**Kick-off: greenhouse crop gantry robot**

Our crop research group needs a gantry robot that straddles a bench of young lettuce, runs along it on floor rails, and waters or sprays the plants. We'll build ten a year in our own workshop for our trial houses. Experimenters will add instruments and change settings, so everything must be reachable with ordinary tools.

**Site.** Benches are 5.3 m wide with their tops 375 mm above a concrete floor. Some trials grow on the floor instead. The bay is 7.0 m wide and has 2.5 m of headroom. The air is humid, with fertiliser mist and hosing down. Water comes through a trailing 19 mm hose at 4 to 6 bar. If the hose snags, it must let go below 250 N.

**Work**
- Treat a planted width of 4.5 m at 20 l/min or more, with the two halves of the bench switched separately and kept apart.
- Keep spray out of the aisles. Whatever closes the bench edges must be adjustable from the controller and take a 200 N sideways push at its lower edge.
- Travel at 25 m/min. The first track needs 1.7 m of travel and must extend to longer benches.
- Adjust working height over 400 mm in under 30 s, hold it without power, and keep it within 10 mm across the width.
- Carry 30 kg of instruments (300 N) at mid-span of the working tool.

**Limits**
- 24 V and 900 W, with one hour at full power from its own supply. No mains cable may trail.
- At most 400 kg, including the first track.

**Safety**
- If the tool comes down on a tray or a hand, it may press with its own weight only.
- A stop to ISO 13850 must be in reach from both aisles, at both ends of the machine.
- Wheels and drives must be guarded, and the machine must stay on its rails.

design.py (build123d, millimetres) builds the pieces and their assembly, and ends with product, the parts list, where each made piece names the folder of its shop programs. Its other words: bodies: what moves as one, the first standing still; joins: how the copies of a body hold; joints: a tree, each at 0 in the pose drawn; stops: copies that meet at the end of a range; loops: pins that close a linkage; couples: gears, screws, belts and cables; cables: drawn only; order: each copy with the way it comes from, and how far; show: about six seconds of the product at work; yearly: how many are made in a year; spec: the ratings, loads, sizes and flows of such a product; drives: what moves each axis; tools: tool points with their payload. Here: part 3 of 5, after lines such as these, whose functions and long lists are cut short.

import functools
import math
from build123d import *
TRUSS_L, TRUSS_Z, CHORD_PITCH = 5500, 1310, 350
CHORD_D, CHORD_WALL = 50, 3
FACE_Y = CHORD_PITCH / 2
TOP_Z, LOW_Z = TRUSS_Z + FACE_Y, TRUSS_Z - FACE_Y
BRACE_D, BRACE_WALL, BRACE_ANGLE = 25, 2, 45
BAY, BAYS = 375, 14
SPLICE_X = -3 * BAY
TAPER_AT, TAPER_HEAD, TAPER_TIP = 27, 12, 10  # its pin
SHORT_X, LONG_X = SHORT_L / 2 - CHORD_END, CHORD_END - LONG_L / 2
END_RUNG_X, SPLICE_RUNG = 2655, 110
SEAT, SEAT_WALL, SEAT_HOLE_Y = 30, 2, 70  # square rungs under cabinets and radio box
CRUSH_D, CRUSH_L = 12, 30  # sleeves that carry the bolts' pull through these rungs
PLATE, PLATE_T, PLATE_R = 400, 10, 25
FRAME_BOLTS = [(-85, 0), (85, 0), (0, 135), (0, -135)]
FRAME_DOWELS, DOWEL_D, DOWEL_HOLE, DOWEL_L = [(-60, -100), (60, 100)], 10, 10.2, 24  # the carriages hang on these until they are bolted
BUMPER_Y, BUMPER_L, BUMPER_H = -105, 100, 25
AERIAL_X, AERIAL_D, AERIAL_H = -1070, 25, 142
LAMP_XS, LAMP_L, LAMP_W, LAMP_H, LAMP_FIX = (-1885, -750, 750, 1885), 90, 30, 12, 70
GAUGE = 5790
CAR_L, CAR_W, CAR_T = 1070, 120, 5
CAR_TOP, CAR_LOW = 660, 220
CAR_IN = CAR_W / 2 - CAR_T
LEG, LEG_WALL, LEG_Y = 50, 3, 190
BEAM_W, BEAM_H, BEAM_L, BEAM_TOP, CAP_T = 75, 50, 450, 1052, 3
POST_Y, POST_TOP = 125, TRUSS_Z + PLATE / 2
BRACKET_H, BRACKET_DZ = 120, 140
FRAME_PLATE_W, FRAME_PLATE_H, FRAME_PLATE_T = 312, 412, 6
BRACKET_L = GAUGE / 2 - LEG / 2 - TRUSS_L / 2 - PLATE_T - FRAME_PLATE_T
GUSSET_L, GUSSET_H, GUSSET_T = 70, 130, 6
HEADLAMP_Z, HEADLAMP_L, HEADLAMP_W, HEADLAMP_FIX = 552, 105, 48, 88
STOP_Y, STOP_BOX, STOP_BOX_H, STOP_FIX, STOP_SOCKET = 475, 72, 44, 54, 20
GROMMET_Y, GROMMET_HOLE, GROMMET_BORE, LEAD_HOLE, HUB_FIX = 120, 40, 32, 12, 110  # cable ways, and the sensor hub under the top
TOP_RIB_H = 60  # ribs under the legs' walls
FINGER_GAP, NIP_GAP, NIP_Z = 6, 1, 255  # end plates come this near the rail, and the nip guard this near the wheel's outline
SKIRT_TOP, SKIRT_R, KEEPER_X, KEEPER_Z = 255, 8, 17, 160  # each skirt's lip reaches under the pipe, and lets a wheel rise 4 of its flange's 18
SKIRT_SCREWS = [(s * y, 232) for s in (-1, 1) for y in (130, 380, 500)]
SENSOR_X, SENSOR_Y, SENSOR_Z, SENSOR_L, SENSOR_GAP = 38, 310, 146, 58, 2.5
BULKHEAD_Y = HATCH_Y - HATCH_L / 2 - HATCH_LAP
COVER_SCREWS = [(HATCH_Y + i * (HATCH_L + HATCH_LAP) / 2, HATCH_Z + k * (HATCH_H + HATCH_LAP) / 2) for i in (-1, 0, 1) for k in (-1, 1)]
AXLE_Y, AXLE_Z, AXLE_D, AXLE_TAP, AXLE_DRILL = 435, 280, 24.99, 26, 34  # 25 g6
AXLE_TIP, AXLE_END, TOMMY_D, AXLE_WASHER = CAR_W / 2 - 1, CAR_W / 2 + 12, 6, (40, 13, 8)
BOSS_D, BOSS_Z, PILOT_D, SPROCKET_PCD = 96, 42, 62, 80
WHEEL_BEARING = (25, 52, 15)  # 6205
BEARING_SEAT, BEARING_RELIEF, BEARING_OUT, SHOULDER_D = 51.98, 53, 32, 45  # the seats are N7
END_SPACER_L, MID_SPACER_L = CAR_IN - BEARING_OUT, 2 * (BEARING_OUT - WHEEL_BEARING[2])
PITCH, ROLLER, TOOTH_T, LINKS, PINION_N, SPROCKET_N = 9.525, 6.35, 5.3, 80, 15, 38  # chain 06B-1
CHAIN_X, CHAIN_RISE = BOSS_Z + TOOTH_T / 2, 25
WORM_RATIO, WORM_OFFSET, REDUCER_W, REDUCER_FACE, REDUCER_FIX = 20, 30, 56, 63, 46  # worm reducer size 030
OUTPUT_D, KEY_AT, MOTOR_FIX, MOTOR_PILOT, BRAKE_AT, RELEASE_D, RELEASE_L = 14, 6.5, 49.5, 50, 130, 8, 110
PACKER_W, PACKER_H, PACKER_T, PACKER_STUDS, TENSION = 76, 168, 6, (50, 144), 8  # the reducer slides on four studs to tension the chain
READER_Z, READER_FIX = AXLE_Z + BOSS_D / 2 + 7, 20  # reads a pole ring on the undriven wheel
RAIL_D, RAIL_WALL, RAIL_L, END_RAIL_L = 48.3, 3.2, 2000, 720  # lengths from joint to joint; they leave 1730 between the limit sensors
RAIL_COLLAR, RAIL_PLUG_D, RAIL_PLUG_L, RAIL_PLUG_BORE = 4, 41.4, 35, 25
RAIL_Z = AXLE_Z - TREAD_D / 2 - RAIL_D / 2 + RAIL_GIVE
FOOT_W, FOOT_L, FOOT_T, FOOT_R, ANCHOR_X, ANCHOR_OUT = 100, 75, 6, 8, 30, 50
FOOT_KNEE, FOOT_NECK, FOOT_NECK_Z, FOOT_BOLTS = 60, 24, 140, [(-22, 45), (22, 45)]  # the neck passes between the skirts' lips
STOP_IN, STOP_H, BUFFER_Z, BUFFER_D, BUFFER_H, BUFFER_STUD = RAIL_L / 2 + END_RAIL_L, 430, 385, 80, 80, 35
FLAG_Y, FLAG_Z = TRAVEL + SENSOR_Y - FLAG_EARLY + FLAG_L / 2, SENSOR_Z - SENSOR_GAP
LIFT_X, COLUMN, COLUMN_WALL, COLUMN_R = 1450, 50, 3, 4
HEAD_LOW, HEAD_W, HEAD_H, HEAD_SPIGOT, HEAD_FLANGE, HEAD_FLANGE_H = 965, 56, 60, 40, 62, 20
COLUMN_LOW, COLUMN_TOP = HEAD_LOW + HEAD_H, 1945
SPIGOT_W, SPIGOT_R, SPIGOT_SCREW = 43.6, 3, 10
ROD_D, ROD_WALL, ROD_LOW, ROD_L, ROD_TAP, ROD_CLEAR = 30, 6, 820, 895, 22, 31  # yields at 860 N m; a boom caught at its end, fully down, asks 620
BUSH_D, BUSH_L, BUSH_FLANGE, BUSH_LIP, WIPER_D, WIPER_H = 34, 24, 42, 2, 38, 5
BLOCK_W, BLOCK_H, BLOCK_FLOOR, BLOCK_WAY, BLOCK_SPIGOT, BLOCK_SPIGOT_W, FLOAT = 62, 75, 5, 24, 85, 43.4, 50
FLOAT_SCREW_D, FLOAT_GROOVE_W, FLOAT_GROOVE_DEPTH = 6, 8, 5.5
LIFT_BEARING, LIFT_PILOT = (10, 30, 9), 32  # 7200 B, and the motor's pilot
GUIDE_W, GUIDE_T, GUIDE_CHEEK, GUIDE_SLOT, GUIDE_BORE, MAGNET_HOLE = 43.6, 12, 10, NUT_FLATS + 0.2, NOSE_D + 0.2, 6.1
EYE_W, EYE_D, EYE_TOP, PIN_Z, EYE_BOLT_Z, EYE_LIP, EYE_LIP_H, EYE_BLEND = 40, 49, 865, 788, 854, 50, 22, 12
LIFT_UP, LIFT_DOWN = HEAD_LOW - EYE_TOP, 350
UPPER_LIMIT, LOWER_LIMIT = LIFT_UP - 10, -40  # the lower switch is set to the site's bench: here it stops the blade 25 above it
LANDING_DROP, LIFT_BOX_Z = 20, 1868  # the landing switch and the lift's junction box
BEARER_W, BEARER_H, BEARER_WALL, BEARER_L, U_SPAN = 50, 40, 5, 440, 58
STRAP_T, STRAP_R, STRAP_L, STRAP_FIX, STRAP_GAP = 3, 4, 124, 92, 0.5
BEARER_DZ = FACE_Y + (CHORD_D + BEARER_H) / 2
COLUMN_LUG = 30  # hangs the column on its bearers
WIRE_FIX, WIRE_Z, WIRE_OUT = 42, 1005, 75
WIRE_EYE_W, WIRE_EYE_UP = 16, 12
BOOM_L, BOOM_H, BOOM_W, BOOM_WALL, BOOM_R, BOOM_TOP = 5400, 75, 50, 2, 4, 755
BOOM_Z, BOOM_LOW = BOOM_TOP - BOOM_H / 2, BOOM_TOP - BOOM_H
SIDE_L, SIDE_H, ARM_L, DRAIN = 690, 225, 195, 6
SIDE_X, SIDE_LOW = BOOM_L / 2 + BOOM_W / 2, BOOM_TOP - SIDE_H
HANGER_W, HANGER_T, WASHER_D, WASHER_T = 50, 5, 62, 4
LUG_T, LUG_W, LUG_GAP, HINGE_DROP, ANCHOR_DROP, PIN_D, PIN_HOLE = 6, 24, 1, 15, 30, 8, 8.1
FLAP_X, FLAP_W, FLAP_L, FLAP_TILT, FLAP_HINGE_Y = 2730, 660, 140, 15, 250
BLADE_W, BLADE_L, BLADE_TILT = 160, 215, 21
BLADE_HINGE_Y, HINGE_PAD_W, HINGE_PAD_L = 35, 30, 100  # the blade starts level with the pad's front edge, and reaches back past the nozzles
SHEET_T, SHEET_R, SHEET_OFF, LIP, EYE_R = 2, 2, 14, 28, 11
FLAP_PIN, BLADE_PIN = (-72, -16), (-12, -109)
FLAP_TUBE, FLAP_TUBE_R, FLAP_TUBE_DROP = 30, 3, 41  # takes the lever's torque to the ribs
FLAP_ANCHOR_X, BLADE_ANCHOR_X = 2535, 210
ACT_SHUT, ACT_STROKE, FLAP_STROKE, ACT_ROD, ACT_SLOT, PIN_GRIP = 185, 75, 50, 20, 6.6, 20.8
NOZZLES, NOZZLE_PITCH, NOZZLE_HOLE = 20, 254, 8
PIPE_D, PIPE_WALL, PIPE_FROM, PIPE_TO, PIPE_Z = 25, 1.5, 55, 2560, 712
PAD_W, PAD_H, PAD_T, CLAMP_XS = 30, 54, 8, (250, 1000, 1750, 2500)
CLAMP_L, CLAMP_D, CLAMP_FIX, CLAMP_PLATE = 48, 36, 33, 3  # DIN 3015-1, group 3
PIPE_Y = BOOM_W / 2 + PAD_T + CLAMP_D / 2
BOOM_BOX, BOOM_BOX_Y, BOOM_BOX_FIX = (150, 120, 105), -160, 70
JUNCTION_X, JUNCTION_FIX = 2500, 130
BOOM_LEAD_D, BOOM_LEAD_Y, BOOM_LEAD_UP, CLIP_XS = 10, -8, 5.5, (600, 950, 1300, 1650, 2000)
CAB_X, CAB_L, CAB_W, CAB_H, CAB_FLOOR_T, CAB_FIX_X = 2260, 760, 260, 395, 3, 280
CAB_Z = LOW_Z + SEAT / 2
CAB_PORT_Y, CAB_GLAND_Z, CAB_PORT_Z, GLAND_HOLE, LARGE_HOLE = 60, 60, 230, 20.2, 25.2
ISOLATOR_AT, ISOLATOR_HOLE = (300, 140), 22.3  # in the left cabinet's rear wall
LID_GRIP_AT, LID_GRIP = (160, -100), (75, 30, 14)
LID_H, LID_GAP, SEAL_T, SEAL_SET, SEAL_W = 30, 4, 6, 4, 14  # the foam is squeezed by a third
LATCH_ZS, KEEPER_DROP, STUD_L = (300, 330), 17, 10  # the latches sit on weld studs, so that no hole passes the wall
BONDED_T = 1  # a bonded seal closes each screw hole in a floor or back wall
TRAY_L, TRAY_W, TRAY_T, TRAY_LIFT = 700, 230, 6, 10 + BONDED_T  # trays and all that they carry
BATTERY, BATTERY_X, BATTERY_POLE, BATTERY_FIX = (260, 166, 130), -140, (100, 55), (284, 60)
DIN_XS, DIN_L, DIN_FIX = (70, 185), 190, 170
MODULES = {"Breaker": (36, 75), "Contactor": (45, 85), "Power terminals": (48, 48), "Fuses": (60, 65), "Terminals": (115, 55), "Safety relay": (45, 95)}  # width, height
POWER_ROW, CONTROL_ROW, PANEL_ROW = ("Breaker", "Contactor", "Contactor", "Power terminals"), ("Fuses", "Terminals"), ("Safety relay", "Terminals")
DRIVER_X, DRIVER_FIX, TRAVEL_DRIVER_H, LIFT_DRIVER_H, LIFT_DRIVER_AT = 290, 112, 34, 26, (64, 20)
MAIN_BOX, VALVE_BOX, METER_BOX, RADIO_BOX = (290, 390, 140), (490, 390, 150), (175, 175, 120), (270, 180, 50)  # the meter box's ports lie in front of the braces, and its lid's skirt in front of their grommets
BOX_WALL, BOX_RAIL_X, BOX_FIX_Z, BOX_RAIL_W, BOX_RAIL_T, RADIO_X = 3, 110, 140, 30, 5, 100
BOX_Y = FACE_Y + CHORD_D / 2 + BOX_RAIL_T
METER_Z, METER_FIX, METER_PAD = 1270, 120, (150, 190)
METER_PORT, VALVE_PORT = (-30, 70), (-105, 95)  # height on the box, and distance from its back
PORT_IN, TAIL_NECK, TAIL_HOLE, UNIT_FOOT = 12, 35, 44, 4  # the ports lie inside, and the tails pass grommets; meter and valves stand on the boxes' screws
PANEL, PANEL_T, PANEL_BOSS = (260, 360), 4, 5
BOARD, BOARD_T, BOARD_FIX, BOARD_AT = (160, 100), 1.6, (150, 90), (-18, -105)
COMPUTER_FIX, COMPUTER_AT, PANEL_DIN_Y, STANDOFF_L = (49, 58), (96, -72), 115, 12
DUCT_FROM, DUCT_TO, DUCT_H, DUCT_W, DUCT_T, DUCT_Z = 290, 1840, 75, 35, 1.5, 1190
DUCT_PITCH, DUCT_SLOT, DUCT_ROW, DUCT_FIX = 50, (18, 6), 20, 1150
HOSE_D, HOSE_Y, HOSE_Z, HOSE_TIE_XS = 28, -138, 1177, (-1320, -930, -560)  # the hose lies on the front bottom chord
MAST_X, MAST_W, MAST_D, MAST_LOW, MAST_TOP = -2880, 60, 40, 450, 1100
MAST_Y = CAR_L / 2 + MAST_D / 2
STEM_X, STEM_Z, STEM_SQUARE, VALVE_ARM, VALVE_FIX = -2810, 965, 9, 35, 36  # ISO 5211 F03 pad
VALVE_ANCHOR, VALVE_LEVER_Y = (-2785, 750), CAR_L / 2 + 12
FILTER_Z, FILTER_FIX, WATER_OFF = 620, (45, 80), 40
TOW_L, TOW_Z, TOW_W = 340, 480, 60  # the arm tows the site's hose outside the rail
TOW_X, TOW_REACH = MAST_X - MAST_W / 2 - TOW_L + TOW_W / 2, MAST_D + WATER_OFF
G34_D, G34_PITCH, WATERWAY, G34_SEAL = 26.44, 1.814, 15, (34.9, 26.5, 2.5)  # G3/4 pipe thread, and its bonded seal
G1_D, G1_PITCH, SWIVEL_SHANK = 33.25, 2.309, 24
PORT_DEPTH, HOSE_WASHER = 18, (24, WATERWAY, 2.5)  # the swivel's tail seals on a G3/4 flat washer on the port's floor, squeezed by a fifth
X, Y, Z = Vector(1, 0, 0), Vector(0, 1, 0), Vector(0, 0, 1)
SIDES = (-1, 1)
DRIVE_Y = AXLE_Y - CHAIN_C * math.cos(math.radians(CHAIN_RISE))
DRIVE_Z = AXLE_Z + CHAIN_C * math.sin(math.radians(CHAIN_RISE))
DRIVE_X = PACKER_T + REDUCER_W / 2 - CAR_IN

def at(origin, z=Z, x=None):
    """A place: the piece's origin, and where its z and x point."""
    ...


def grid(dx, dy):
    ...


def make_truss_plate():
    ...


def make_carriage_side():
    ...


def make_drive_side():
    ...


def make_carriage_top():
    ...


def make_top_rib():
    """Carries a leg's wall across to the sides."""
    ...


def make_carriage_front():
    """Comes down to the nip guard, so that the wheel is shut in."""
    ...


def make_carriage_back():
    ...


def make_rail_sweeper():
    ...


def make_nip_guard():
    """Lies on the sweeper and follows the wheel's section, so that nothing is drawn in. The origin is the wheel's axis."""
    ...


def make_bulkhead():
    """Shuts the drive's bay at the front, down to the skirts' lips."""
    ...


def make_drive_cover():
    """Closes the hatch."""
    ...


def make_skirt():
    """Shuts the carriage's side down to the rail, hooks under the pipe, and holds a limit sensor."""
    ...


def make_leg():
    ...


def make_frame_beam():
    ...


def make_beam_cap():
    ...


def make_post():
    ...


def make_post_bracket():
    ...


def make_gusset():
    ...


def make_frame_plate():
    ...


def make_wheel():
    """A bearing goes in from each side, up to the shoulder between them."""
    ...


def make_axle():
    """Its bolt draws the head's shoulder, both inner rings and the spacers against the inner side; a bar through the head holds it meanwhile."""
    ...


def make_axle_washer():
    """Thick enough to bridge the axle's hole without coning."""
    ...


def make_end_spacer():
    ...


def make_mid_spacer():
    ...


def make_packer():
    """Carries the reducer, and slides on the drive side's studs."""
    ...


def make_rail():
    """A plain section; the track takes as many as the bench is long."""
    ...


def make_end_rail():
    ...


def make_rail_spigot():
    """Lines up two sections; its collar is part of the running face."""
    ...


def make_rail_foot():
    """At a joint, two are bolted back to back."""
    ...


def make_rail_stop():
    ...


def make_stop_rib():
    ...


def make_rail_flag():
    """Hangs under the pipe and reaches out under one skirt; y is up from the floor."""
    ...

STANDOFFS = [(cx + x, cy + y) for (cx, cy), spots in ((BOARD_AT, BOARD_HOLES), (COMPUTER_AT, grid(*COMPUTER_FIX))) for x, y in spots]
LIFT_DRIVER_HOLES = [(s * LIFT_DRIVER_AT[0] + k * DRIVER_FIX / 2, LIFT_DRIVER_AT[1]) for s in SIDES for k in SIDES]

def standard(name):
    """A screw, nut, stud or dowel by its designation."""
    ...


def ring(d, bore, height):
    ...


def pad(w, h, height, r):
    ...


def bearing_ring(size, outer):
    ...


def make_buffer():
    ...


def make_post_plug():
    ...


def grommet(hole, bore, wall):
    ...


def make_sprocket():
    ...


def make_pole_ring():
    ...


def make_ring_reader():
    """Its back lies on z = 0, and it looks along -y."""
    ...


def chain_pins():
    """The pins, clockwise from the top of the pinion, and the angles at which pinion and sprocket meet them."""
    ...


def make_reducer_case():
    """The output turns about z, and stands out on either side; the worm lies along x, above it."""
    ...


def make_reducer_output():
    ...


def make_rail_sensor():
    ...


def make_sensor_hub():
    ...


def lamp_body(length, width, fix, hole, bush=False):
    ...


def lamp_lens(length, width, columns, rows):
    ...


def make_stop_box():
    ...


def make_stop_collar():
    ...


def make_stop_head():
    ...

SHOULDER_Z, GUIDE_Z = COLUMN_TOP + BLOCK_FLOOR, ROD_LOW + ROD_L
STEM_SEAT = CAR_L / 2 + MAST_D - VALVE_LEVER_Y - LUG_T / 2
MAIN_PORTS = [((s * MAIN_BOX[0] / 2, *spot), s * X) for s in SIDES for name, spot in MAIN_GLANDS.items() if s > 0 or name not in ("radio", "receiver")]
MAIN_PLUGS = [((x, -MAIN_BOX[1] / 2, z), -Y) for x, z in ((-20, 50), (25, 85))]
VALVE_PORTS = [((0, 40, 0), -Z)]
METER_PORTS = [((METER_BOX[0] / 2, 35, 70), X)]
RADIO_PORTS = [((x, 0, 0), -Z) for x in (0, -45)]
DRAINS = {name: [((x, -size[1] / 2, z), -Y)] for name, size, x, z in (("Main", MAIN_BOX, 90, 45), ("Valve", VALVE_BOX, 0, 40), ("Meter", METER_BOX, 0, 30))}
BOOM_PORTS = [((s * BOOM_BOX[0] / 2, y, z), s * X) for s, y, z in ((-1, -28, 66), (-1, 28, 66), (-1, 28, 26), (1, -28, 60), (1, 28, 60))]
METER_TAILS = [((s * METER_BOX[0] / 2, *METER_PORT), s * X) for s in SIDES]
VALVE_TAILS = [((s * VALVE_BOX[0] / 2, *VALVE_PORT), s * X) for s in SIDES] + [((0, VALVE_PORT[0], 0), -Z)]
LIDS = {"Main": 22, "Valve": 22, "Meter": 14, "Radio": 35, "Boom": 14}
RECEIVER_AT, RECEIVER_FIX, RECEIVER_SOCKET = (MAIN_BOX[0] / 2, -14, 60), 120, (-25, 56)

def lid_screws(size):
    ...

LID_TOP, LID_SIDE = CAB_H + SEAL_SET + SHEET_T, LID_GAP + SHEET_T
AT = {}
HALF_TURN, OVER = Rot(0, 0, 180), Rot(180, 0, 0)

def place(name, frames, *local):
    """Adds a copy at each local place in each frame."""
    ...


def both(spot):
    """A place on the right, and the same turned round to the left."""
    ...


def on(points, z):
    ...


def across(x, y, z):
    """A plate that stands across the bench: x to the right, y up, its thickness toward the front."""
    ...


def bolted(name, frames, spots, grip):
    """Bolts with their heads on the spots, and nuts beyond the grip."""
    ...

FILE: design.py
def fittings(name, frames, ports, wall):
    """Glands, plugs or breathers in a wall, each with its locknut."""
    place(name, frames, *[at(point, way) for point, way in ports])
    place(f"{name} nut", frames, *[at(Vector(point) - way * wall, -way) for point, way in ports])


def upright(x, thickness):
    """A plate along the rail with its middle at x: its own x is the rail's y, and its y is up."""
    return at((x - thickness / 2, 0, 0), X, Y)


def row(rail, names):
    """Modules side by side, in the middle of a DIN rail."""
    widths = [MODULES[name][0] for name in names]
    for k, name in enumerate(names):
        place(name, [rail], Pos(sum(widths[:k]) + widths[k] / 2 - sum(widths) / 2, 0, 0))


def tails(name, frames, *spots):
    """Hose tails on the faces of G3/4 ports, each on its seal."""
    place("Tail seal", frames, *spots)
    place(name, frames, *[spot * Pos(0, 0, G34_SEAL[2]) for spot in spots])


WORLD = [Location()]
CORNERS = [(y, z) for y in (-FACE_Y, FACE_Y) for z in (LOW_Z, TOP_Z)]
FRONT_TOP = (-FACE_Y, TOP_Z)

# rails
TRACKS = [Pos(s * GAUGE / 2, 0, 0) for s in SIDES]
RAIL_ENDS = [track * turn for track in TRACKS for turn in (HALF_TURN, Location())]
RAIL_JOINTS = [end * at((0, RAIL_L / 2, 0), X, Y) for end in RAIL_ENDS]
place("Rail", TRACKS, at((0, 0, RAIL_Z), Y))
place("Rail foot", TRACKS, at((0, -FOOT_T / 2, 0), X, Y), *[at((0, s * RAIL_L / 2, 0), -s * X, -s * Y) for s in SIDES])
PLAIN_FEET = len(AT["Rail foot"])
place("Rail foot", RAIL_JOINTS)
place("Rail spigot", RAIL_JOINTS, at((0, RAIL_Z, 0), X))
bolted("Rail", RAIL_JOINTS, [at((FOOT_T, y, z), X) for z, y in FOOT_BOLTS], 2 * FOOT_T)
place("End rail", RAIL_ENDS, at((0, STOP_IN - END_RAIL_L / 2 + RAIL_COLLAR / 4, RAIL_Z), Y))
place("Rail stop", RAIL_ENDS, at((0, STOP_IN, 0), X, Y))
place("Stop rib", AT["Rail stop"], Pos(0, 0, -FOOT_T / 2))
place("Rail flag", RAIL_ENDS, across(0, FLAG_Y, 0))
place("Buffer", RAIL_ENDS, at((0, STOP_IN, BUFFER_Z), -Y))
place("Buffer nut", RAIL_ENDS, at((0, STOP_IN + FOOT_T, BUFFER_Z), Y))

# carriages and end frames; the left carriage mirrors the right one
for s, track in zip(SIDES, TRACKS):
    place("Drive side", [track], upright(-s * (CAR_IN + CAR_T / 2), CAR_T))
    place("Carriage side", [track], upright(s * (CAR_IN + CAR_T / 2), CAR_T))
    place("Drive cover", [track], upright(s * (CAR_W + SHEET_T) / 2, SHEET_T))
    place("Cover screw", [track], *[at((s * (CAR_W / 2 + SHEET_T), y, z), s * X) for y, z in COVER_SCREWS])
    place("Ring reader", [track], at((s * CAR_IN, -AXLE_Y, READER_Z), -s * X, -s * Y))
place("Reader screw", AT["Ring reader"], *[at((s * READER_FIX / 2, 0, -CAR_T), -Z) for s in SIDES])
place("Carriage top", TRACKS, Pos(0, 0, CAR_TOP - CAR_T))
place("Carriage front", TRACKS, across(0, CAR_T - CAR_L / 2, 0))
place("Carriage back", TRACKS, across(0, CAR_L / 2, 0))
place("Rail sweeper", AT["Carriage front"])
place("Nip guard", TRACKS, Pos(0, -AXLE_Y, NIP_Z))
place("Bulkhead", TRACKS, across(0, BULKHEAD_Y + CAR_T, 0))
place("Top rib", TRACKS, *[across(0, s * LEG_Y + k * (LEG - CAR_T) / 2 + CAR_T / 2, CAR_TOP - CAR_T - TOP_RIB_H / 2) for s in SIDES for k in SIDES])
place("Skirt", RAIL_ENDS)
place("Skirt screw", AT["Skirt"], *[at((CAR_W / 2 + CAR_T, y, z), X) for y, z in SKIRT_SCREWS])
place("Rail sensor", AT["Skirt"], Pos(SENSOR_X, SENSOR_Y, SENSOR_Z))
place("Sensor nut", AT["Skirt"], Pos(SENSOR_X, SENSOR_Y, KEEPER_Z), at((SENSOR_X, SENSOR_Y, KEEPER_Z - CAR_T), -Z))
place("Leg", TRACKS, *[Pos(0, s * LEG_Y, (CAR_TOP + BEAM_TOP - BEAM_H) / 2) for s in SIDES])
place("Frame beam", TRACKS, at((0, 0, BEAM_TOP - BEAM_H / 2), -Y, X))
place("Beam cap", TRACKS, *[at((0, s * (BEAM_L / 2 - CAP_T), BEAM_TOP - BEAM_H / 2), s * Y, X) for s in SIDES])
place("Post", TRACKS, *[Pos(0, s * POST_Y, (BEAM_TOP + POST_TOP) / 2) for s in SIDES])
place("Post plug", TRACKS, *[Pos(0, s * POST_Y, POST_TOP) for s in SIDES])
place("Gusset", TRACKS, *[at((-s * GUSSET_T / 2, s * (POST_Y + LEG / 2), BEAM_TOP), s * X, s * Y) for s in SIDES])
ENDS = both(at((TRUSS_L / 2, 0, TRUSS_Z), X, Y))
place("Truss plate", ENDS)
place("Frame dowel", ENDS, *on(FRAME_DOWELS, 0))
place("Plate bumper", WORLD, *[Pos(s * (TRUSS_L + PLATE_T) / 2, BUMPER_Y, POST_TOP) for s in SIDES])
place("Frame plate", ENDS, Pos(0, 0, PLATE_T))
place("Post bracket", ENDS, *on(grid(2 * POST_Y, 2 * BRACKET_DZ), PLATE_T + FRAME_PLATE_T + BRACKET_L / 2))
bolted("Frame", ENDS, [at((x, y, 0), -Z) for x, y in FRAME_BOLTS], PLATE_T + FRAME_PLATE_T)
place("Spigot bolt", ENDS, *on(grid(CHORD_PITCH, CHORD_PITCH), PLATE_T))
STOPS = [track * turn * Pos(0, -STOP_Y, CAR_TOP) for track in TRACKS for turn in (Location(), HALF_TURN)]
for part_name in ("Stop box", "Stop collar", "Stop head"):
    place(part_name, STOPS)
place("Stop screw", STOPS, *[Pos(s * STOP_FIX / 2, s * STOP_FIX / 2, STOP_BOX_H - 4) for s in SIDES])
HEADLAMPS = [track * at((0, -CAR_L / 2, HEADLAMP_Z), -Y, Z) for track in TRACKS]
place("Headlamp", HEADLAMPS)
place("Headlamp lens", HEADLAMPS)
place("Headlamp screw", HEADLAMPS, *[Pos(s * HEADLAMP_FIX / 2, 0, LAMP_H) for s in SIDES])
place("Grommet", TRACKS, Pos(0, GROMMET_Y, CAR_TOP), across(0, BULKHEAD_Y, HEADLAMP_Z))
place("Sensor hub", TRACKS, at((0, 0, CAR_TOP - CAR_T), -Z, X))
place("Hub screw", AT["Sensor hub"], *[Pos(0, s * HUB_FIX / 2, 20) for s in SIDES])

# wheels and travel drives; the rear wheels are driven
_, PINION_PHASE, SPROCKET_PHASE = chain_pins()
OUTBOARD = (OVER, Location())
WHEELS = [track * at((0, s * AXLE_Y, AXLE_Z), X, Y) * Rot(0, 0, SPROCKET_PHASE - CHAIN_RISE) * out for track, out in zip(TRACKS, OUTBOARD) for s in SIDES]
place("Wheel", WHEELS)
place("Axle", WHEELS)
for part_name in ("Wheel bearing outer", "Wheel bearing inner"):
    place(part_name, WHEELS, Pos(0, 0, -BEARING_OUT), Pos(0, 0, MID_SPACER_L / 2))
place("Mid spacer", WHEELS, Pos(0, 0, -MID_SPACER_L / 2))
place("End spacer", WHEELS, at((0, 0, -BEARING_OUT), -Z))
place("Axle washer", WHEELS, at((0, 0, -CAR_W / 2), -Z))
place("Axle bolt", AT["Axle washer"], Pos(0, 0, AXLE_WASHER[2]))
place("Pole ring", WHEELS[::2], Pos(0, 0, BOSS_Z))
place("Sprocket", WHEELS[1::2], Pos(0, 0, BOSS_Z))
place("Sprocket screw", WHEELS, *[Rot(0, 0, 90 * k) * Pos(SPROCKET_PCD / 2, 0, BOSS_Z + TOOTH_T) for k in range(4)])

REDUCERS = [track * at((s * DRIVE_X, DRIVE_Y, DRIVE_Z), X, Y) for s, track in zip(SIDES, TRACKS)]
MOTORS = [frame * at((-REDUCER_FACE, WORM_OFFSET, 0), X, -Z) for frame in REDUCERS]
OUTPUTS = [frame * Rot(0, 0, PINION_PHASE - CHAIN_RISE) * out for frame, out in zip(REDUCERS, OUTBOARD)]
PINIONS = [frame * Pos(0, 0, BOSS_Z + TOOTH_T - DRIVE_X) for frame in OUTPUTS]
place("Reducer case", REDUCERS)
place("Reducer output", OUTPUTS)
place("Packer", [frame * out for frame, out in zip(REDUCERS, OUTBOARD)], Pos(0, 0, -REDUCER_W / 2 - PACKER_T))
place("Reducer screw", AT["Packer"], *[at((x, y, 0), -Z) for x, y in grid(REDUCER_FIX, REDUCER_FIX)])
place("Packer stud", AT["Packer"], *on(grid(*PACKER_STUDS), -CAR_T))
place("Reducer washer", AT["Packer"], *on(grid(*PACKER_STUDS), PACKER_T))
place("Packer nut", AT["Reducer washer"], Pos(0, 0, 1.6))
for part_name in ("Reducer worm", "Travel stator", "Travel rotor", "Travel encoder"):
    place(part_name, MOTORS)
place("Travel brake", [MOTORS[0] * HALF_TURN, MOTORS[1]])
place("Motor screw", MOTORS, *[at((x, y, -8), -Z) for x, y in grid(MOTOR_FIX, MOTOR_FIX)])
place("Pinion", PINIONS)
place("Key", PINIONS)
place("Pinion screw", PINIONS, at((KEY_AT + 8.5, 0, -16), X))
place("Chain", [frame * Pos(0, 0, s * (CHAIN_X - DRIVE_X)) for s, frame in zip(SIDES, REDUCERS)], Rot(0, 0, -CHAIN_RISE))

# truss: WEB keeps each brace's and rung's name, and the two chords that it joins
for y, z in CORNERS:
    lamp = " lamp" * ((y, z) == FRONT_TOP)
    place(f"Short{lamp} chord", WORLD, at((SHORT_X, y, z), X, -Z))
    place(f"Long{lamp} chord", WORLD, at((LONG_X, y, z), X, -Z))
place("Splice spigot", WORLD, *[at((SPLICE_X, y, z), X, -Z) for y, z in CORNERS])
place("Chord socket", WORLD, *[at((s * TRUSS_L / 2, y, z), -s * X, (0, y, z - TRUSS_Z)) for s in SIDES for y, z in CORNERS])
place("Half coupler", AT["Chord socket"])
place("Taper pin", AT["Chord socket"], at((CHORD_D / 2, 0, TAPER_AT), X))
place("Taper nut", AT["Taper pin"], at((0, 0, -CHORD_D), -Z))
WEB = []


def web(name, x, start, end, angle=90):
    """A brace or rung between two chords, with its middle at x; it leans toward +x as it leaves start."""
    span = Vector(0, end[0] - start[0], end[1] - start[1]).normalized()
    axis = span * math.sin(math.radians(angle)) + X * math.cos(math.radians(angle))
    place(name, WORLD, at((x, (start[0] + end[0]) / 2, (start[1] + end[1]) / 2), axis, X - axis * axis.X))
    WEB.append((f"{name}-{len(AT[name])}", x, start, end))


for bay in range(BAYS):
    x = (bay + 0.5 - BAYS / 2) * BAY
    way = (-1) ** (bay + (x > SPLICE_X))  # the zigzag starts afresh at the splice
    web("Brace", x, *CORNERS[:2][::way], BRACE_ANGLE)
    web("Brace", x, *CORNERS[2:][::-way], BRACE_ANGLE)
    if abs(x) < CAB_X - CAB_L / 2 and abs(x - SPLICE_X) > BAY:  # top and bottom faces
        web("Brace", x, *CORNERS[::2][::-way], BRACE_ANGLE)
        if abs(x) > BAY:
            web("Brace", x, *CORNERS[1::2][::way], BRACE_ANGLE)
for s in SIDES:
    web("Rung", s * END_RUNG_X, *CORNERS[:2])
    web("Rung", s * END_RUNG_X, *CORNERS[2:])
    web("Rung", SPLICE_X + s * SPLICE_RUNG, *CORNERS[::2])
    web("Rung", SPLICE_X + s * SPLICE_RUNG, *CORNERS[1::2])
    web("Seat rung", s * RADIO_X, *CORNERS[1::2])
    for k in SIDES:
        web("Seat rung", s * CAB_X + k * CAB_FIX_X, *CORNERS[::2])
place("Box rail", WORLD, *[at((s * BOX_RAIL_X, k * (BOX_Y - BOX_RAIL_T), TRUSS_Z), k * Y, X) for k in SIDES for s in SIDES])
DUCTS = [at((s * (DUCT_FROM + DUCT_TO) / 2, BOX_Y, DUCT_Z), X, -Z) for s in SIDES]
place("Cable duct", DUCTS)
place("Duct tab", DUCTS, *[at((0, 0, s * DUCT_FIX / 2), -Y, Z) for s in SIDES])
place("Duct screw", DUCTS, *[at((0, DUCT_T, s * DUCT_FIX / 2), Y) for s in SIDES])
place("Aerial pad", WORLD, Pos(AERIAL_X, FACE_Y + BOX_RAIL_W, TOP_Z + CHORD_D / 2))
place("Aerial", AT["Aerial pad"], Pos(0, 0, BOX_RAIL_T))
place("Hose tie", WORLD, *[at((x, -FACE_Y, LOW_Z), X, Y) for x in HOSE_TIE_XS])
LAMPS = [across(x, -FACE_Y - CHORD_D / 2, TOP_Z) for x in LAMP_XS]
place("Lamp", LAMPS)
place("Lamp lens", LAMPS)
place("Lamp screw", LAMPS, *[Pos(s * LAMP_FIX / 2, 0, LAMP_H) for s in SIDES])

# cabinets
CABINETS = both(Pos(CAB_X, 0, CAB_Z))
WALLS = [cabinet * Rot(0, 0, turn) * Pos(0, 0, CAB_FLOOR_T) for cabinet in CABINETS for turn in (0, 180)]
TRAYS = [cabinet * Pos(0, 0, CAB_FLOOR_T + TRAY_LIFT + TRAY_T) for cabinet in CABINETS]
place("Cabinet floor", CABINETS)
place("Switch wall", WALLS[:1])
place("Cabinet wall", WALLS[1:])
place("Cabinet lid", CABINETS, Pos(0, 0, CAB_FLOOR_T + CAB_H + SEAL_SET))
place("Lid seal", AT["Cabinet lid"], Pos(0, 0, -SEAL_T))
place("Lid grip", AT["Cabinet lid"][1:], Pos(*LID_GRIP_AT, SHEET_T))
place("Latch", WALLS, at((CAB_L / 2, 0, 0), X, Y))
place("Latch stud", AT["Latch"], *[Pos(0, y, 0) for y in LATCH_ZS])
place("Keeper stud", AT["Latch"], Pos(0, LID_TOP - KEEPER_DROP, LID_SIDE))
place("Latch nut", AT["Latch"], *[Pos(0, y, 3) for y in LATCH_ZS], Pos(0, LID_TOP - KEEPER_DROP, LID_SIDE + 4))
place("Latch keeper", AT["Latch"])
for s, cabinet in zip(SIDES, CABINETS):
    # end (outer or inner), side and height of each port; -s is the front
    for part_name, spots in (("Large gland", [(1, 0, CAB_GLAND_Z)]), ("Gland", [(1, -1, CAB_GLAND_Z), (1, 1, CAB_GLAND_Z), (1, s, CAB_PORT_Z), (-1, -s, CAB_PORT_Z)]),
                             ("Link plug", [(-1, 0, CAB_GLAND_Z)]), ("Power plug", [(-1, -s, CAB_GLAND_Z)]), ("Signal plug", [(-1, s, CAB_GLAND_Z)]), ("Breather", [(-1, s, CAB_PORT_Z)])):
        fittings(part_name, [cabinet], [((end * CAB_L / 2, side * CAB_PORT_Y, CAB_FLOOR_T + z), end * X) for end, side, z in spots], SHEET_T)
    place("Charge socket", [cabinet], at((CAB_L / 2, -s * CAB_PORT_Y, CAB_FLOOR_T + CAB_PORT_Z), X))
place("Socket nut", AT["Charge socket"], at((0, 0, -SHEET_T), -Z))
place("Isolator", WALLS[:1], across(ISOLATOR_AT[0], -CAB_W / 2, ISOLATOR_AT[1]))
place("Isolator handle", AT["Isolator"])
place("Tray", TRAYS, Pos(0, 0, -TRAY_T))
place("Floor seal", CABINETS, *on(grid(2 * CAB_FIX_X, 2 * SEAT_HOLE_Y), CAB_FLOOR_T))
place("Tray spacer", AT["Floor seal"], Pos(0, 0, BONDED_T))
place("Crush sleeve", AT["Floor seal"], at((0, 0, -CAB_FLOOR_T - SEAT_WALL), -Z))
bolted("Tray", TRAYS, on(grid(2 * CAB_FIX_X, 2 * SEAT_HOLE_Y), 0), TRAY_T + TRAY_LIFT + CAB_FLOOR_T + SEAT_WALL + CRUSH_L)
place("Battery", TRAYS, Pos(BATTERY_X, 0, 0))
place("Battery screw", AT["Battery"], *on(grid(*BATTERY_FIX), 4))
place("DIN rail", TRAYS, *[at((x, 0, 0), Z, Y) for x in DIN_XS])
place("DIN screw", AT["DIN rail"], *[Pos(s * DIN_FIX / 2, 0, 1) for s in SIDES])
for din_rail, modules in zip(AT["DIN rail"], 2 * (POWER_ROW, CONTROL_ROW)):
    row(din_rail, modules)
place("Travel driver", TRAYS, at((DRIVER_X, 0, 0), Z, -Y))
place("Driver screw", AT["Travel driver"], *[Pos(s * DRIVER_FIX / 2, 0, 4) for s in SIDES])

# boxes on the truss
MAIN, VALVES = across(0, -BOX_Y, TRUSS_Z), at((0, BOX_Y, TRUSS_Z), Y, -X)
METER, RADIO = across(-CAB_X, -CAB_W / 2 - LUG_T, METER_Z), Pos(0, 0, TOP_Z + SEAT / 2)
PANEL_TOP = MAIN * Pos(0, 0, BOX_WALL + PANEL_BOSS + BONDED_T + PANEL_T)
for part_name, frame, ports in (("Main", MAIN, MAIN_PORTS), ("Valve", VALVES, VALVE_PORTS), ("Meter", METER, METER_PORTS), ("Radio", RADIO, RADIO_PORTS)):
    place(f"{part_name} box", [frame])
    place(f"{part_name} lid", [frame])
    fittings("Gland", [frame], ports, BOX_WALL)
    if part_name in DRAINS:
        fittings("Breather", [frame], DRAINS[part_name], BOX_WALL)
TRUSS_GLANDS = len(AT["Gland"])
for part_name, frame, size in (("Valve", VALVES, VALVE_BOX), ("Meter", METER, METER_BOX), ("Radio", RADIO, RADIO_BOX)):
    place("Lid screw", [frame], *on(lid_screws(size), size[2] - LIDS[part_name] + 4))
place("Angle plug", [MAIN], *[at(where, way, -X) for where, way in MAIN_PLUGS])
place("Plug nut", AT["Angle plug"], at((0, 0, -BOX_WALL), -Z))
place("Panel", [PANEL_TOP], Pos(0, 0, -PANEL_T))
place("Box seal", [MAIN], *on(grid(2 * BOX_RAIL_X, 2 * BOX_FIX_Z), BOX_WALL + PANEL_BOSS))
place("Panel screw", [PANEL_TOP], *on(grid(2 * BOX_RAIL_X, 2 * BOX_FIX_Z), 0))
place("Standoff", AT["Panel"], *on(STANDOFFS, 0))
place("IO board", AT["Panel"], Pos(*BOARD_AT, STANDOFF_L))
place("Computer", AT["Panel"], Pos(*COMPUTER_AT, STANDOFF_L) * HALF_TURN)
place("Board screw", AT["Standoff"], Pos(0, 0, STANDOFF_L + BOARD_T))
place("DIN rail", [PANEL_TOP], Pos(0, PANEL_DIN_Y, 0))
place("Panel rail screw", AT["DIN rail"][-1:], *[Pos(s * DIN_FIX / 2, 0, 1) for s in SIDES])
row(AT["DIN rail"][-1], PANEL_ROW)
place("Lift driver", [PANEL_TOP], *[Pos(s * LIFT_DRIVER_AT[0], LIFT_DRIVER_AT[1], 0) for s in SIDES])
place("Lift driver screw", [PANEL_TOP], *on(LIFT_DRIVER_HOLES, 4))
place("Stop receiver", [MAIN], at(RECEIVER_AT, X, -Z))
place("Small seal", AT["Stop receiver"], *[at((0, s * RECEIVER_FIX / 2, -BOX_WALL), -Z) for s in SIDES])
place("Receiver screw", AT["Small seal"], Pos(0, 0, BONDED_T))
place("Box seal", [VALVES], *on(grid(2 * BOX_RAIL_X, 2 * BOX_FIX_Z), BOX_WALL))
place("Valve box screw", AT["Box seal"][4:], Pos(0, 0, BONDED_T + UNIT_FOOT))
place("Section valves", [VALVES], Pos(0, *VALVE_PORT))
place("Meter pad", [METER], Pos(0, 0, -LUG_T))
place("Small seal", [METER], *on(grid(METER_FIX, METER_FIX), BOX_WALL))
place("Meter box screw", AT["Small seal"][2:], Pos(0, 0, BONDED_T + UNIT_FOOT))
place("Flow meter", [METER], Pos(0, *METER_PORT))
place("Radio", [RADIO])
place("Floor seal", [RADIO], *on(grid(2 * RADIO_X, 2 * SEAT_HOLE_Y), BOX_WALL))
place("Crush sleeve", AT["Floor seal"][8:], at((0, 0, -BOX_WALL - SEAT_WALL), -Z))
bolted("Radio", AT["Floor seal"][8:], [Pos(0, 0, BONDED_T)], BONDED_T + BOX_WALL + SEAT_WALL + CRUSH_L)

# lifts
LIFTS = [Pos(s * LIFT_X, 0, 0) for s in SIDES]
HEADS = [Pos(s * LIFT_X, 0, HEAD_LOW) * Rot(0, 0, 90 + 90 * s) for s in SIDES]
SPINDLES = [lift * Pos(0, 0, SHOULDER_Z) for lift in LIFTS]
place("Column", LIFTS, Pos(0, 0, (COLUMN_LOW + COLUMN_TOP) / 2))
place("Column lug", LIFTS, *[at((-COLUMN / 2, 0, TRUSS_Z + BEARER_DZ + s * (BEARER_H + COLUMN_LUG) / 2), -X, Y) for s in SIDES])
place("Lift head", HEADS)
place("Rod bush", HEADS, Pos(0, 0, HEAD_H + HEAD_SPIGOT))
place("Rod wiper", HEADS)
place("Wire drum", HEADS, at((HEAD_W / 2, 0, WIRE_Z - HEAD_LOW), X, Y))
place("Wire encoder", AT["Wire drum"])
place("Drum screw", AT["Wire drum"], *[Pos(s * WIRE_FIX / 2, 0, 6) for s in SIDES])
place("Column screw", LIFTS, *[at((0, s * COLUMN / 2, COLUMN_LOW + SPIGOT_SCREW), s * Y) for s in SIDES])
place("Stop tube", LIFTS, Pos(0, 0, (COLUMN_LOW + HEAD_SPIGOT + BUSH_LIP + GUIDE_Z - LIFT_DOWN) / 2))
place("Bearing block", LIFTS, Pos(0, 0, COLUMN_TOP))
place("Float screw", LIFTS, *[at((s * COLUMN / 2, 0, COLUMN_TOP - SPIGOT_SCREW), s * X) for s in SIDES])
place("Landing magnet", AT["Bearing block"], at((0, BLOCK_SPIGOT_W / 2 - 3, -LANDING_DROP), Y))
place("Lead screw", SPINDLES)
place("Coupling", SPINDLES)
for part_name in ("Lift bearing outer", "Lift bearing inner"):
    place(part_name, SPINDLES, Location(), Pos(0, 0, LIFT_BEARING[2]))
place("Bearing sleeve", SPINDLES, Pos(0, 0, 2 * LIFT_BEARING[2]))
place("Spindle shim", SPINDLES, Pos(0, 0, 2 * LIFT_BEARING[2]))
place("Spindle nut", SPINDLES, Pos(0, 0, 2 * LIFT_BEARING[2] + 1))
place("Lift motor", HEADS, Pos(0, 0, COLUMN_TOP + BLOCK_H - HEAD_LOW))
place("Lift shaft", LIFTS, Pos(0, 0, COLUMN_TOP + BLOCK_H))
place("Lift motor screw", AT["Lift motor"], *on(grid(MOTOR_FIX, MOTOR_FIX), 8))
place("Lift rod", LIFTS, Pos(0, 0, ROD_LOW + ROD_L / 2))
place("Rod guide", LIFTS, Pos(0, 0, GUIDE_Z))
place("Magnet", AT["Rod guide"], at((0, GUIDE_W / 2 - 3, GUIDE_T / 2), Y))
place("Lead nut", AT["Rod guide"], Pos(0, 0, GUIDE_T))
REED_ZS = (GUIDE_Z + GUIDE_T / 2 + LOWER_LIMIT, GUIDE_Z + GUIDE_T / 2 + UPPER_LIMIT, COLUMN_TOP - LANDING_DROP)
place("Reed switch", LIFTS, *[at((0, COLUMN / 2, z), Y, -X) for z in REED_ZS])
place("Lift box", LIFTS, at((0, COLUMN / 2, LIFT_BOX_Z), Y, -X))
place("Rod eye", LIFTS, Pos(0, 0, PIN_Z))
place("Pivot sleeve", LIFTS, across(0, BOOM_W / 2, PIN_Z))
place("Eye bolt", LIFTS, at((EYE_LIP / 2, 0, EYE_BOLT_Z), X))
BEARERS = [lift * at((-(COLUMN + BEARER_W) / 2, 0, TRUSS_Z + s * BEARER_DZ), s * Z, X) for lift in LIFTS for s in SIDES]
place("Lift bearer", BEARERS, at((0, 0, 0), Y, X))
place("Column strap", BEARERS, at((BEARER_W / 2, 0, 0), Z, -Y))
bolted("Strap", BEARERS, [at((BEARER_W / 2 + STRAP_GAP + STRAP_T, s * STRAP_FIX / 2, 0), X) for s in SIDES], BEARER_W + STRAP_GAP + STRAP_T)
place("U bolt", BEARERS, *[Pos(0, s * FACE_Y, -(CHORD_D + BEARER_H) / 2) for s in SIDES])
place("U bolt nut", AT["U bolt"], *[Pos(0, s * U_SPAN / 2, CHORD_D / 2 + BEARER_H) for s in SIDES])

# boom
WINGS = both(Pos(SIDE_X, 0, 0))
place("Boom", WORLD, at((0, 0, BOOM_Z), X, Y))
place("Side rail", WINGS, at((0, 0, BOOM_Z), Y, -X))
place("Side sill", WINGS, at((0, 0, SIDE_LOW + BOOM_H / 2), Y, X))
place("Side post", WINGS, *[at((0, s * (SIDE_L - BOOM_H) / 2, BOOM_TOP - SIDE_H / 2), Z, s * X) for s in SIDES])
place("Side doubler", WINGS, at((-BOOM_W / 2, 0, SIDE_LOW + BOOM_H / 2), -X, Y))
place("Centre arm", WORLD, across(0, -(BOOM_W + ARM_L - SHEET_T) / 2, BOOM_Z))
place("Arm cap", WORLD, across(0, SHEET_T - BOOM_W / 2 - ARM_L, BOOM_Z))
place("Instrument plate", WORLD, at((0, -(BOOM_W + ARM_L - SHEET_T) / 2, BOOM_LOW), -Z, X))
place("Boom hanger", LIFTS, *[at((0, s * BOOM_W / 2, PIN_Z), s * Y, s * X) for s in SIDES])
place("Wire eye", WORLD, *[at((s * (LIFT_X - WIRE_OUT), -SHEET_T / 2, BOOM_TOP + WIRE_EYE_UP), Y, X) for s in SIDES])
place("Hanger washer", AT["Boom hanger"], Pos(0, 0, HANGER_T))
bolted("Hanger", LIFTS, [across(0, -BOOM_W / 2 - HANGER_T - WASHER_T, PIN_Z)], BOOM_W + 2 * HANGER_T + 2 * WASHER_T)
PIPES = [at((0, PIPE_Y, PIPE_Z), s * X, s * Y) for s in SIDES]
place("Manifold", PIPES)
for pipe, lean in zip(PIPES, (90, 0)):
    place("Elbow", [pipe], Pos(0, 0, PIPE_FROM) * Rot(0, 0, lean))
place("Flush cap", PIPES, Pos(0, 0, PIPE_TO))
place("Nozzle", WORLD, *[Pos(s * (k + 0.5) * NOZZLE_PITCH, PIPE_Y, PIPE_Z) for s in SIDES for k in range(NOZZLES // 2)])
place("Clamp pad", WORLD, *[at((s * x, BOOM_W / 2, PIPE_Z), Y, -X) for s in SIDES for x in CLAMP_XS])
place("Pipe clamp", AT["Clamp pad"], Pos(0, 0, PAD_T))
place("Clamp screw", AT["Pipe clamp"], *[Pos(0, s * CLAMP_FIX / 2, CLAMP_D + CLAMP_PLATE) for s in SIDES])
BOOM_BOX_AT = Pos(0, BOOM_BOX_Y, BOOM_TOP)
place("Boom box", [BOOM_BOX_AT])
place("Boom lid", [BOOM_BOX_AT])
place("Lid screw", [BOOM_BOX_AT], *on(lid_screws(BOOM_BOX), BOOM_BOX[2] - LIDS["Boom"] + 4))
fittings("Gland", [BOOM_BOX_AT], BOOM_PORTS, BOX_WALL)
place("Strip seal", [BOOM_BOX_AT], *[Pos(0, s * BOOM_BOX_FIX / 2, BOX_WALL) for s in SIDES])
place("Terminal strip", [BOOM_BOX_AT], Pos(0, 0, BOX_WALL + BONDED_T))
place("Strip screw", AT["Terminal strip"], *[Pos(0, s * BOOM_BOX_FIX / 2, 4) for s in SIDES])
place("Lead clip", WORLD, *[Pos(s * x, BOOM_LEAD_Y, BOOM_TOP) for s in SIDES for x in CLIP_XS])
place("Junction", WORLD, *[Pos(s * JUNCTION_X, 0, BOOM_TOP) for s in SIDES])
place("Junction screw", AT["Junction"], *[Pos(s * JUNCTION_FIX / 2, 0, 4) for s in SIDES])

# flaps and centre blade
FLAP_HINGES, BLADE_HINGE = both(across(FLAP_X, 0, SIDE_LOW - HINGE_DROP)), HALF_TURN * across(0, 0, BOOM_LOW - LUG_T - HINGE_DROP)
FLAPS, BLADE = [hinge * Rot(0, 0, FLAP_TILT) for hinge in FLAP_HINGES], BLADE_HINGE * Rot(0, 0, BLADE_TILT)
KNUCKLES = [hinge * Pos(0, 0, s * FLAP_HINGE_Y) for hinge in FLAP_HINGES for s in SIDES] + [BLADE_HINGE * Pos(0, 0, s * BLADE_HINGE_Y) for s in SIDES]
MIDDLE = Pos(0, 0, -LUG_T / 2)
place("Flap", FLAPS)
place("Flap tube", FLAPS, Pos(SHEET_OFF - FLAP_TUBE / 2, -FLAP_TUBE_DROP, 0))
place("Flap rib", FLAPS, *[Pos(0, 0, s * FLAP_HINGE_Y) * MIDDLE for s in SIDES])
place("Flap lever", FLAPS, MIDDLE)
place("Blade", [BLADE], Pos(0, 0, (BLADE_W - HINGE_PAD_L) / 2))
place("Blade rib", [BLADE], *[Pos(0, 0, s * BLADE_HINGE_Y) * MIDDLE for s in SIDES])
place("Blade lever", [BLADE], MIDDLE)
place("Hinge pad", WORLD, at((0, 0, BOOM_LOW), -Z, X))
place("Hinge lug", KNUCKLES, *[Pos(0, 0, s * (LUG_T + LUG_GAP)) * MIDDLE for s in SIDES])
ANCHORS = [across(x, 0, BOOM_LOW - ANCHOR_DROP) for x in (-FLAP_ANCHOR_X, FLAP_ANCHOR_X, BLADE_ANCHOR_X)]
place("Anchor lug", ANCHORS, MIDDLE)

# mast and water inlet
MAST_BACK = MAST_Y + MAST_D / 2
STEM, FILTER = across(STEM_X, MAST_BACK, STEM_Z), at((MAST_X, MAST_BACK, FILTER_Z), Y, -X)
VALVE, LEVER = STEM * Rot(0, 0, 135), STEM * Pos(0, 0, STEM_SEAT + LUG_T / 2) * Rot(0, 0, -45)
ANCHORS.append(across(VALVE_ANCHOR[0], VALVE_LEVER_Y, VALVE_ANCHOR[1]))
place("Mast", WORLD, Pos(MAST_X, MAST_Y, (MAST_LOW + MAST_TOP) / 2))
place("Valve plate", [STEM])
place("Mast lug", ANCHORS[3:], Rot(0, 0, 90) * MIDDLE)
place("Valve body", [VALVE])
place("Valve ball", [VALVE])
place("Valve screw", [VALVE], *[Rot(0, 0, 90 * k) * Pos(VALVE_FIX / 2, 0, LUG_T) for k in range(4)])
place("Valve lever", [LEVER], MIDDLE)
place("Lever nut", [LEVER], Pos(0, 0, LUG_T / 2))
place("Filter", [FILTER])
place("Filter screw", [FILTER], *[Pos(0, y, 3) for y in FILTER_FIX])
SWIVEL = Pos(TOW_X, CAR_L / 2 + TOW_REACH, TOW_Z - MAST_W / 2 - LUG_T)
place("Tow arm", WORLD, at((MAST_X - (MAST_W + TOW_L) / 2, MAST_Y, TOW_Z), -X, Z))
place("Tow plate", [SWIVEL], HALF_TURN)
place("Swivel body", [SWIVEL])
place("Swivel outlet", [SWIVEL])
place("Swivel nut", [SWIVEL], Pos(0, 0, LUG_T))
tails("Hose tail", [FILTER], *[at((s * 40, 0, WATER_OFF), s * X) for s in SIDES])
tails("Hose tail", [VALVE], *[at((s * 40, 0, -WATER_OFF), s * X) for s in SIDES])
place("Hose washer", [SWIVEL], Pos(0, 0, SWIVEL_SHANK - PORT_DEPTH))
place("Hose tail", [SWIVEL], Pos(0, 0, SWIVEL_SHANK))
for frame, openings in ((METER, METER_TAILS), (VALVES, VALVE_TAILS)):
    place("Tail grommet", [frame], *[at(*opening) for opening in openings])
tails("Box tail", AT["Tail grommet"], Pos(0, 0, -PORT_IN))

# the four small actuators: left flap, right flap, blade, inlet valve
EYES = [flap * Pos(*FLAP_PIN) for flap in FLAPS] + [BLADE * Pos(*BLADE_PIN), LEVER * Pos(VALVE_ARM, 0)]
REACH = [eye.position - anchor.position for eye, anchor in zip(EYES, ANCHORS)]
ROD_OUT = [reach.length - ACT_SHUT for reach in REACH]
ACTUATORS = [at(anchor.position, reach, Y.cross(reach) * hand) for anchor, reach, hand in zip(ANCHORS, REACH, (-1, 1, 1, -1))]
STROKES = (FLAP_STROKE, FLAP_STROKE, ACT_STROKE, ACT_STROKE)  # a flap's actuator runs out before the flap can reach its carriage
for part_name, frame, out in zip(2 * ["Flap actuator"] + 2 * ["Actuator"], ACTUATORS, ROD_OUT):
    place(f"{part_name} case", [frame])
    place(f"{part_name} rod", [frame], Pos(0, 0, out))
place("Clevis pin", KNUCKLES + ANCHORS + EYES, Pos(0, 0, ACT_ROD / 2))
place("Pin clip", AT["Clevis pin"], Pos(0, 0, -PIN_GRIP - 0.73))


FASTENERS = {
    "Buffer nut": "ISO10511 M12",
    "Rail bolt": "ISO4017 M10x30",
    "Rail nut": "ISO10511 M10",
    "Skirt screw": "ISO7380 M6x10",
    "Reader screw": "ISO7380 M4x12",
    "Frame dowel": f"ISO2338 {DOWEL_D}x{DOWEL_L}",
    "Cover screw": "ISO7380 M5x8",
    "Frame bolt": "ISO4017 M12x35",
    "Frame nut": "ISO10511 M12",
    "Spigot bolt": "ISO4017 M12x25",
    "Stop screw": "ISO4762 M4x45",
    "Headlamp screw": "ISO7380 M4x16",
    "Hub screw": "ISO4762 M4x25",
    "Sensor nut": "ISO4035 M12x1",
    "Axle bolt": "ISO4017 M12x30",
    "Sprocket screw": "ISO7380 M6x16",
    "Reducer screw": "ISO10642 M6x16",
    "Packer stud": "STUD M6x22",
    "Packer nut": "ISO10511 M6",
    "Motor screw": "ISO4762 M5x16",
    "Pinion screw": "ISO4026 M5x6",
    "Taper nut": "ISO10511 M8",
    "Duct screw": "ISO4762 M5x8",
    "Lamp screw": "TAPPING 3.5x19",
    "Latch nut": "ISO10511 M4",
    "Tray bolt": "ISO4762 M6x60",
    "Tray nut": "ISO10511 M6",
    "Battery screw": "ISO4762 M6x10",
    "DIN screw": "ISO4762 M4x6",
    "Driver screw": "ISO4762 M4x8",
    "Lid screw": "ISO4762 M4x12",
    "Panel screw": "ISO4762 M5x20",
    "Board screw": "ISO4762 M3x6",
    "Panel rail screw": "ISO4762 M4x6",
    "Lift driver screw": "ISO4762 M4x8",
    "Receiver screw": "ISO4762 M4x12",
    "Valve box screw": "ISO4762 M5x16",
    "Meter box screw": "ISO4762 M4x12",
    "Radio bolt": "ISO4762 M6x45",
    "Radio nut": "ISO10511 M6",
    "Drum screw": "ISO4762 M4x12",
    "Column screw": "ISO7380 M6x8",
    "Float screw": f"ISO7380 M{FLOAT_SCREW_D}x8",
    "Spindle nut": "ISO10511 M10x1",
    "Lift motor screw": "ISO4762 M5x16",
    "Eye bolt": "ISO10642 M6x50",
    "Strap bolt": "ISO4762 M8x65",
    "Strap nut": "ISO10511 M8",
    "U bolt nut": "ISO10511 M8",
    "Hanger bolt": "ISO4017 M12x90",
    "Hanger nut": "ISO10511 M12",
    "Clamp screw": "ISO4762 M6x45",
    "Strip screw": "TAPPING 4.2x16",
    "Junction screw": "TAPPING 4.2x13",
    "Valve screw": "ISO4762 M5x12",
    "Lever nut": "ISO10511 M8",
    "Filter screw": "TAPPING 4.2x13",
}


def placed(name, piece=None):
    piece = piece or standard(FASTENERS[name])
    return [spot * piece for spot in AT[name]]


if __name__ == "__main__":
    assembly = Compound(children=[
        *placed("Rail", make_rail()),  # Rail
        *placed("End rail", make_end_rail()),  # End rail
        *placed("Rail spigot", make_rail_spigot()),  # Rail spigot
        *placed("Rail bolt"),  # Rail bolt
        *placed("Rail nut"),  # Rail nut
        *placed("Rail foot", make_rail_foot()),  # Rail foot
        *placed("Rail stop", make_rail_stop()),  # Rail stop
        *placed("Stop rib", make_stop_rib()),  # Stop rib
        *placed("Rail flag", make_rail_flag()),  # Rail flag
        *placed("Buffer", make_buffer()),  # Buffer
        *placed("Buffer nut"),  # Buffer nut
        *placed("Drive side", make_drive_side()),  # Drive side
        *placed("Carriage side", make_carriage_side()),  # Carriage side
        *placed("Carriage top", make_carriage_top()),  # Carriage top
        *placed("Carriage front", make_carriage_front()),  # Carriage front
        *placed("Carriage back", make_carriage_back()),  # Carriage back
        *placed("Rail sweeper", make_rail_sweeper()),  # Rail sweeper
        *placed("Nip guard", make_nip_guard()),  # Nip guard
        *placed("Top rib", make_top_rib()),  # Top rib
        *placed("Bulkhead", make_bulkhead()),  # Bulkhead
        *placed("Drive cover", make_drive_cover()),  # Drive cover
        *placed("Skirt", make_skirt()),  # Skirt
        *placed("Skirt screw"),  # Skirt screw
        *placed("Cover screw"),  # Cover screw
        *placed("Ring reader", make_ring_reader()),  # Ring reader
        *placed("Reader screw"),  # Reader screw
        *placed("Leg", make_leg()),  # Leg
        *placed("Frame beam", make_frame_beam()),  # Frame beam
        *placed("Beam cap", make_beam_cap()),  # Beam cap
        *placed("Post", make_post()),  # Post
        *placed("Post plug", make_post_plug()),  # Post plug
        *placed("Gusset", make_gusset()),  # Gusset
        *placed("Truss plate", make_truss_plate()),  # Truss plate
        *placed("Frame dowel"),  # Frame dowel
        *placed("Plate bumper", pad(PLATE_T, BUMPER_L, BUMPER_H, 4)),  # Plate bumper
        *placed("Frame plate", make_frame_plate()),  # Frame plate
        *placed("Post bracket", make_post_bracket()),  # Post bracket
        *placed("Frame bolt"),  # Frame bolt
        *placed("Frame nut"),  # Frame nut
        *placed("Spigot bolt"),  # Spigot bolt
        *placed("Stop box", make_stop_box()),  # Stop box
        *placed("Stop collar", make_stop_collar()),  # Stop collar
        *placed("Stop head", make_stop_head()),  # Stop head
        *placed("Stop screw"),  # Stop screw
        *placed("Headlamp", lamp_body(HEADLAMP_L, HEADLAMP_W, HEADLAMP_FIX, 4.5, True)),  # Headlamp
        *placed("Headlamp lens", lamp_lens(74, 28, 2, 2)),  # Headlamp lens
        *placed("Headlamp screw"),  # Headlamp screw
        *placed("Grommet", grommet(GROMMET_HOLE, GROMMET_BORE, CAR_T)),  # Grommet
        *placed("Sensor hub", make_sensor_hub()),  # Sensor hub
        *placed("Hub screw"),  # Hub screw
        *placed("Rail sensor", make_rail_sensor()),  # Rail sensor
        *placed("Sensor nut"),  # Sensor nut
        *placed("Wheel", make_wheel()),  # Wheel
        *placed("Axle", make_axle()),  # Axle
        *placed("Wheel bearing outer", bearing_ring(WHEEL_BEARING, True)),  # Wheel bearing outer
        *placed("Wheel bearing inner", bearing_ring(WHEEL_BEARING, False)),  # Wheel bearing inner
        *placed("Mid spacer", make_mid_spacer()),  # Mid spacer
        *placed("End spacer", make_end_spacer()),  # End spacer
        *placed("Axle washer", make_axle_washer()),  # Axle washer
        *placed("Axle bolt"),  # Axle bolt
        *placed("Sprocket", make_sprocket()),  # Sprocket
        *placed("Pole ring", make_pole_ring()),  # Pole ring
        *placed("Sprocket screw"),  # Sprocket screw
        *placed("Reducer case", make_reducer_case()),  # Reducer case
        *placed("Reducer output", make_reducer_output()),  # Reducer output
        *placed("Packer", make_packer()),  # Packer
        *placed("Packer stud"),  # Packer stud
        *placed("Packer nut"),  # Packer nut
        *placed("Reducer washer", ring(12, 6.4, 1.6)),  # Reducer washer
        *placed("Reducer screw"),  # Reducer screw
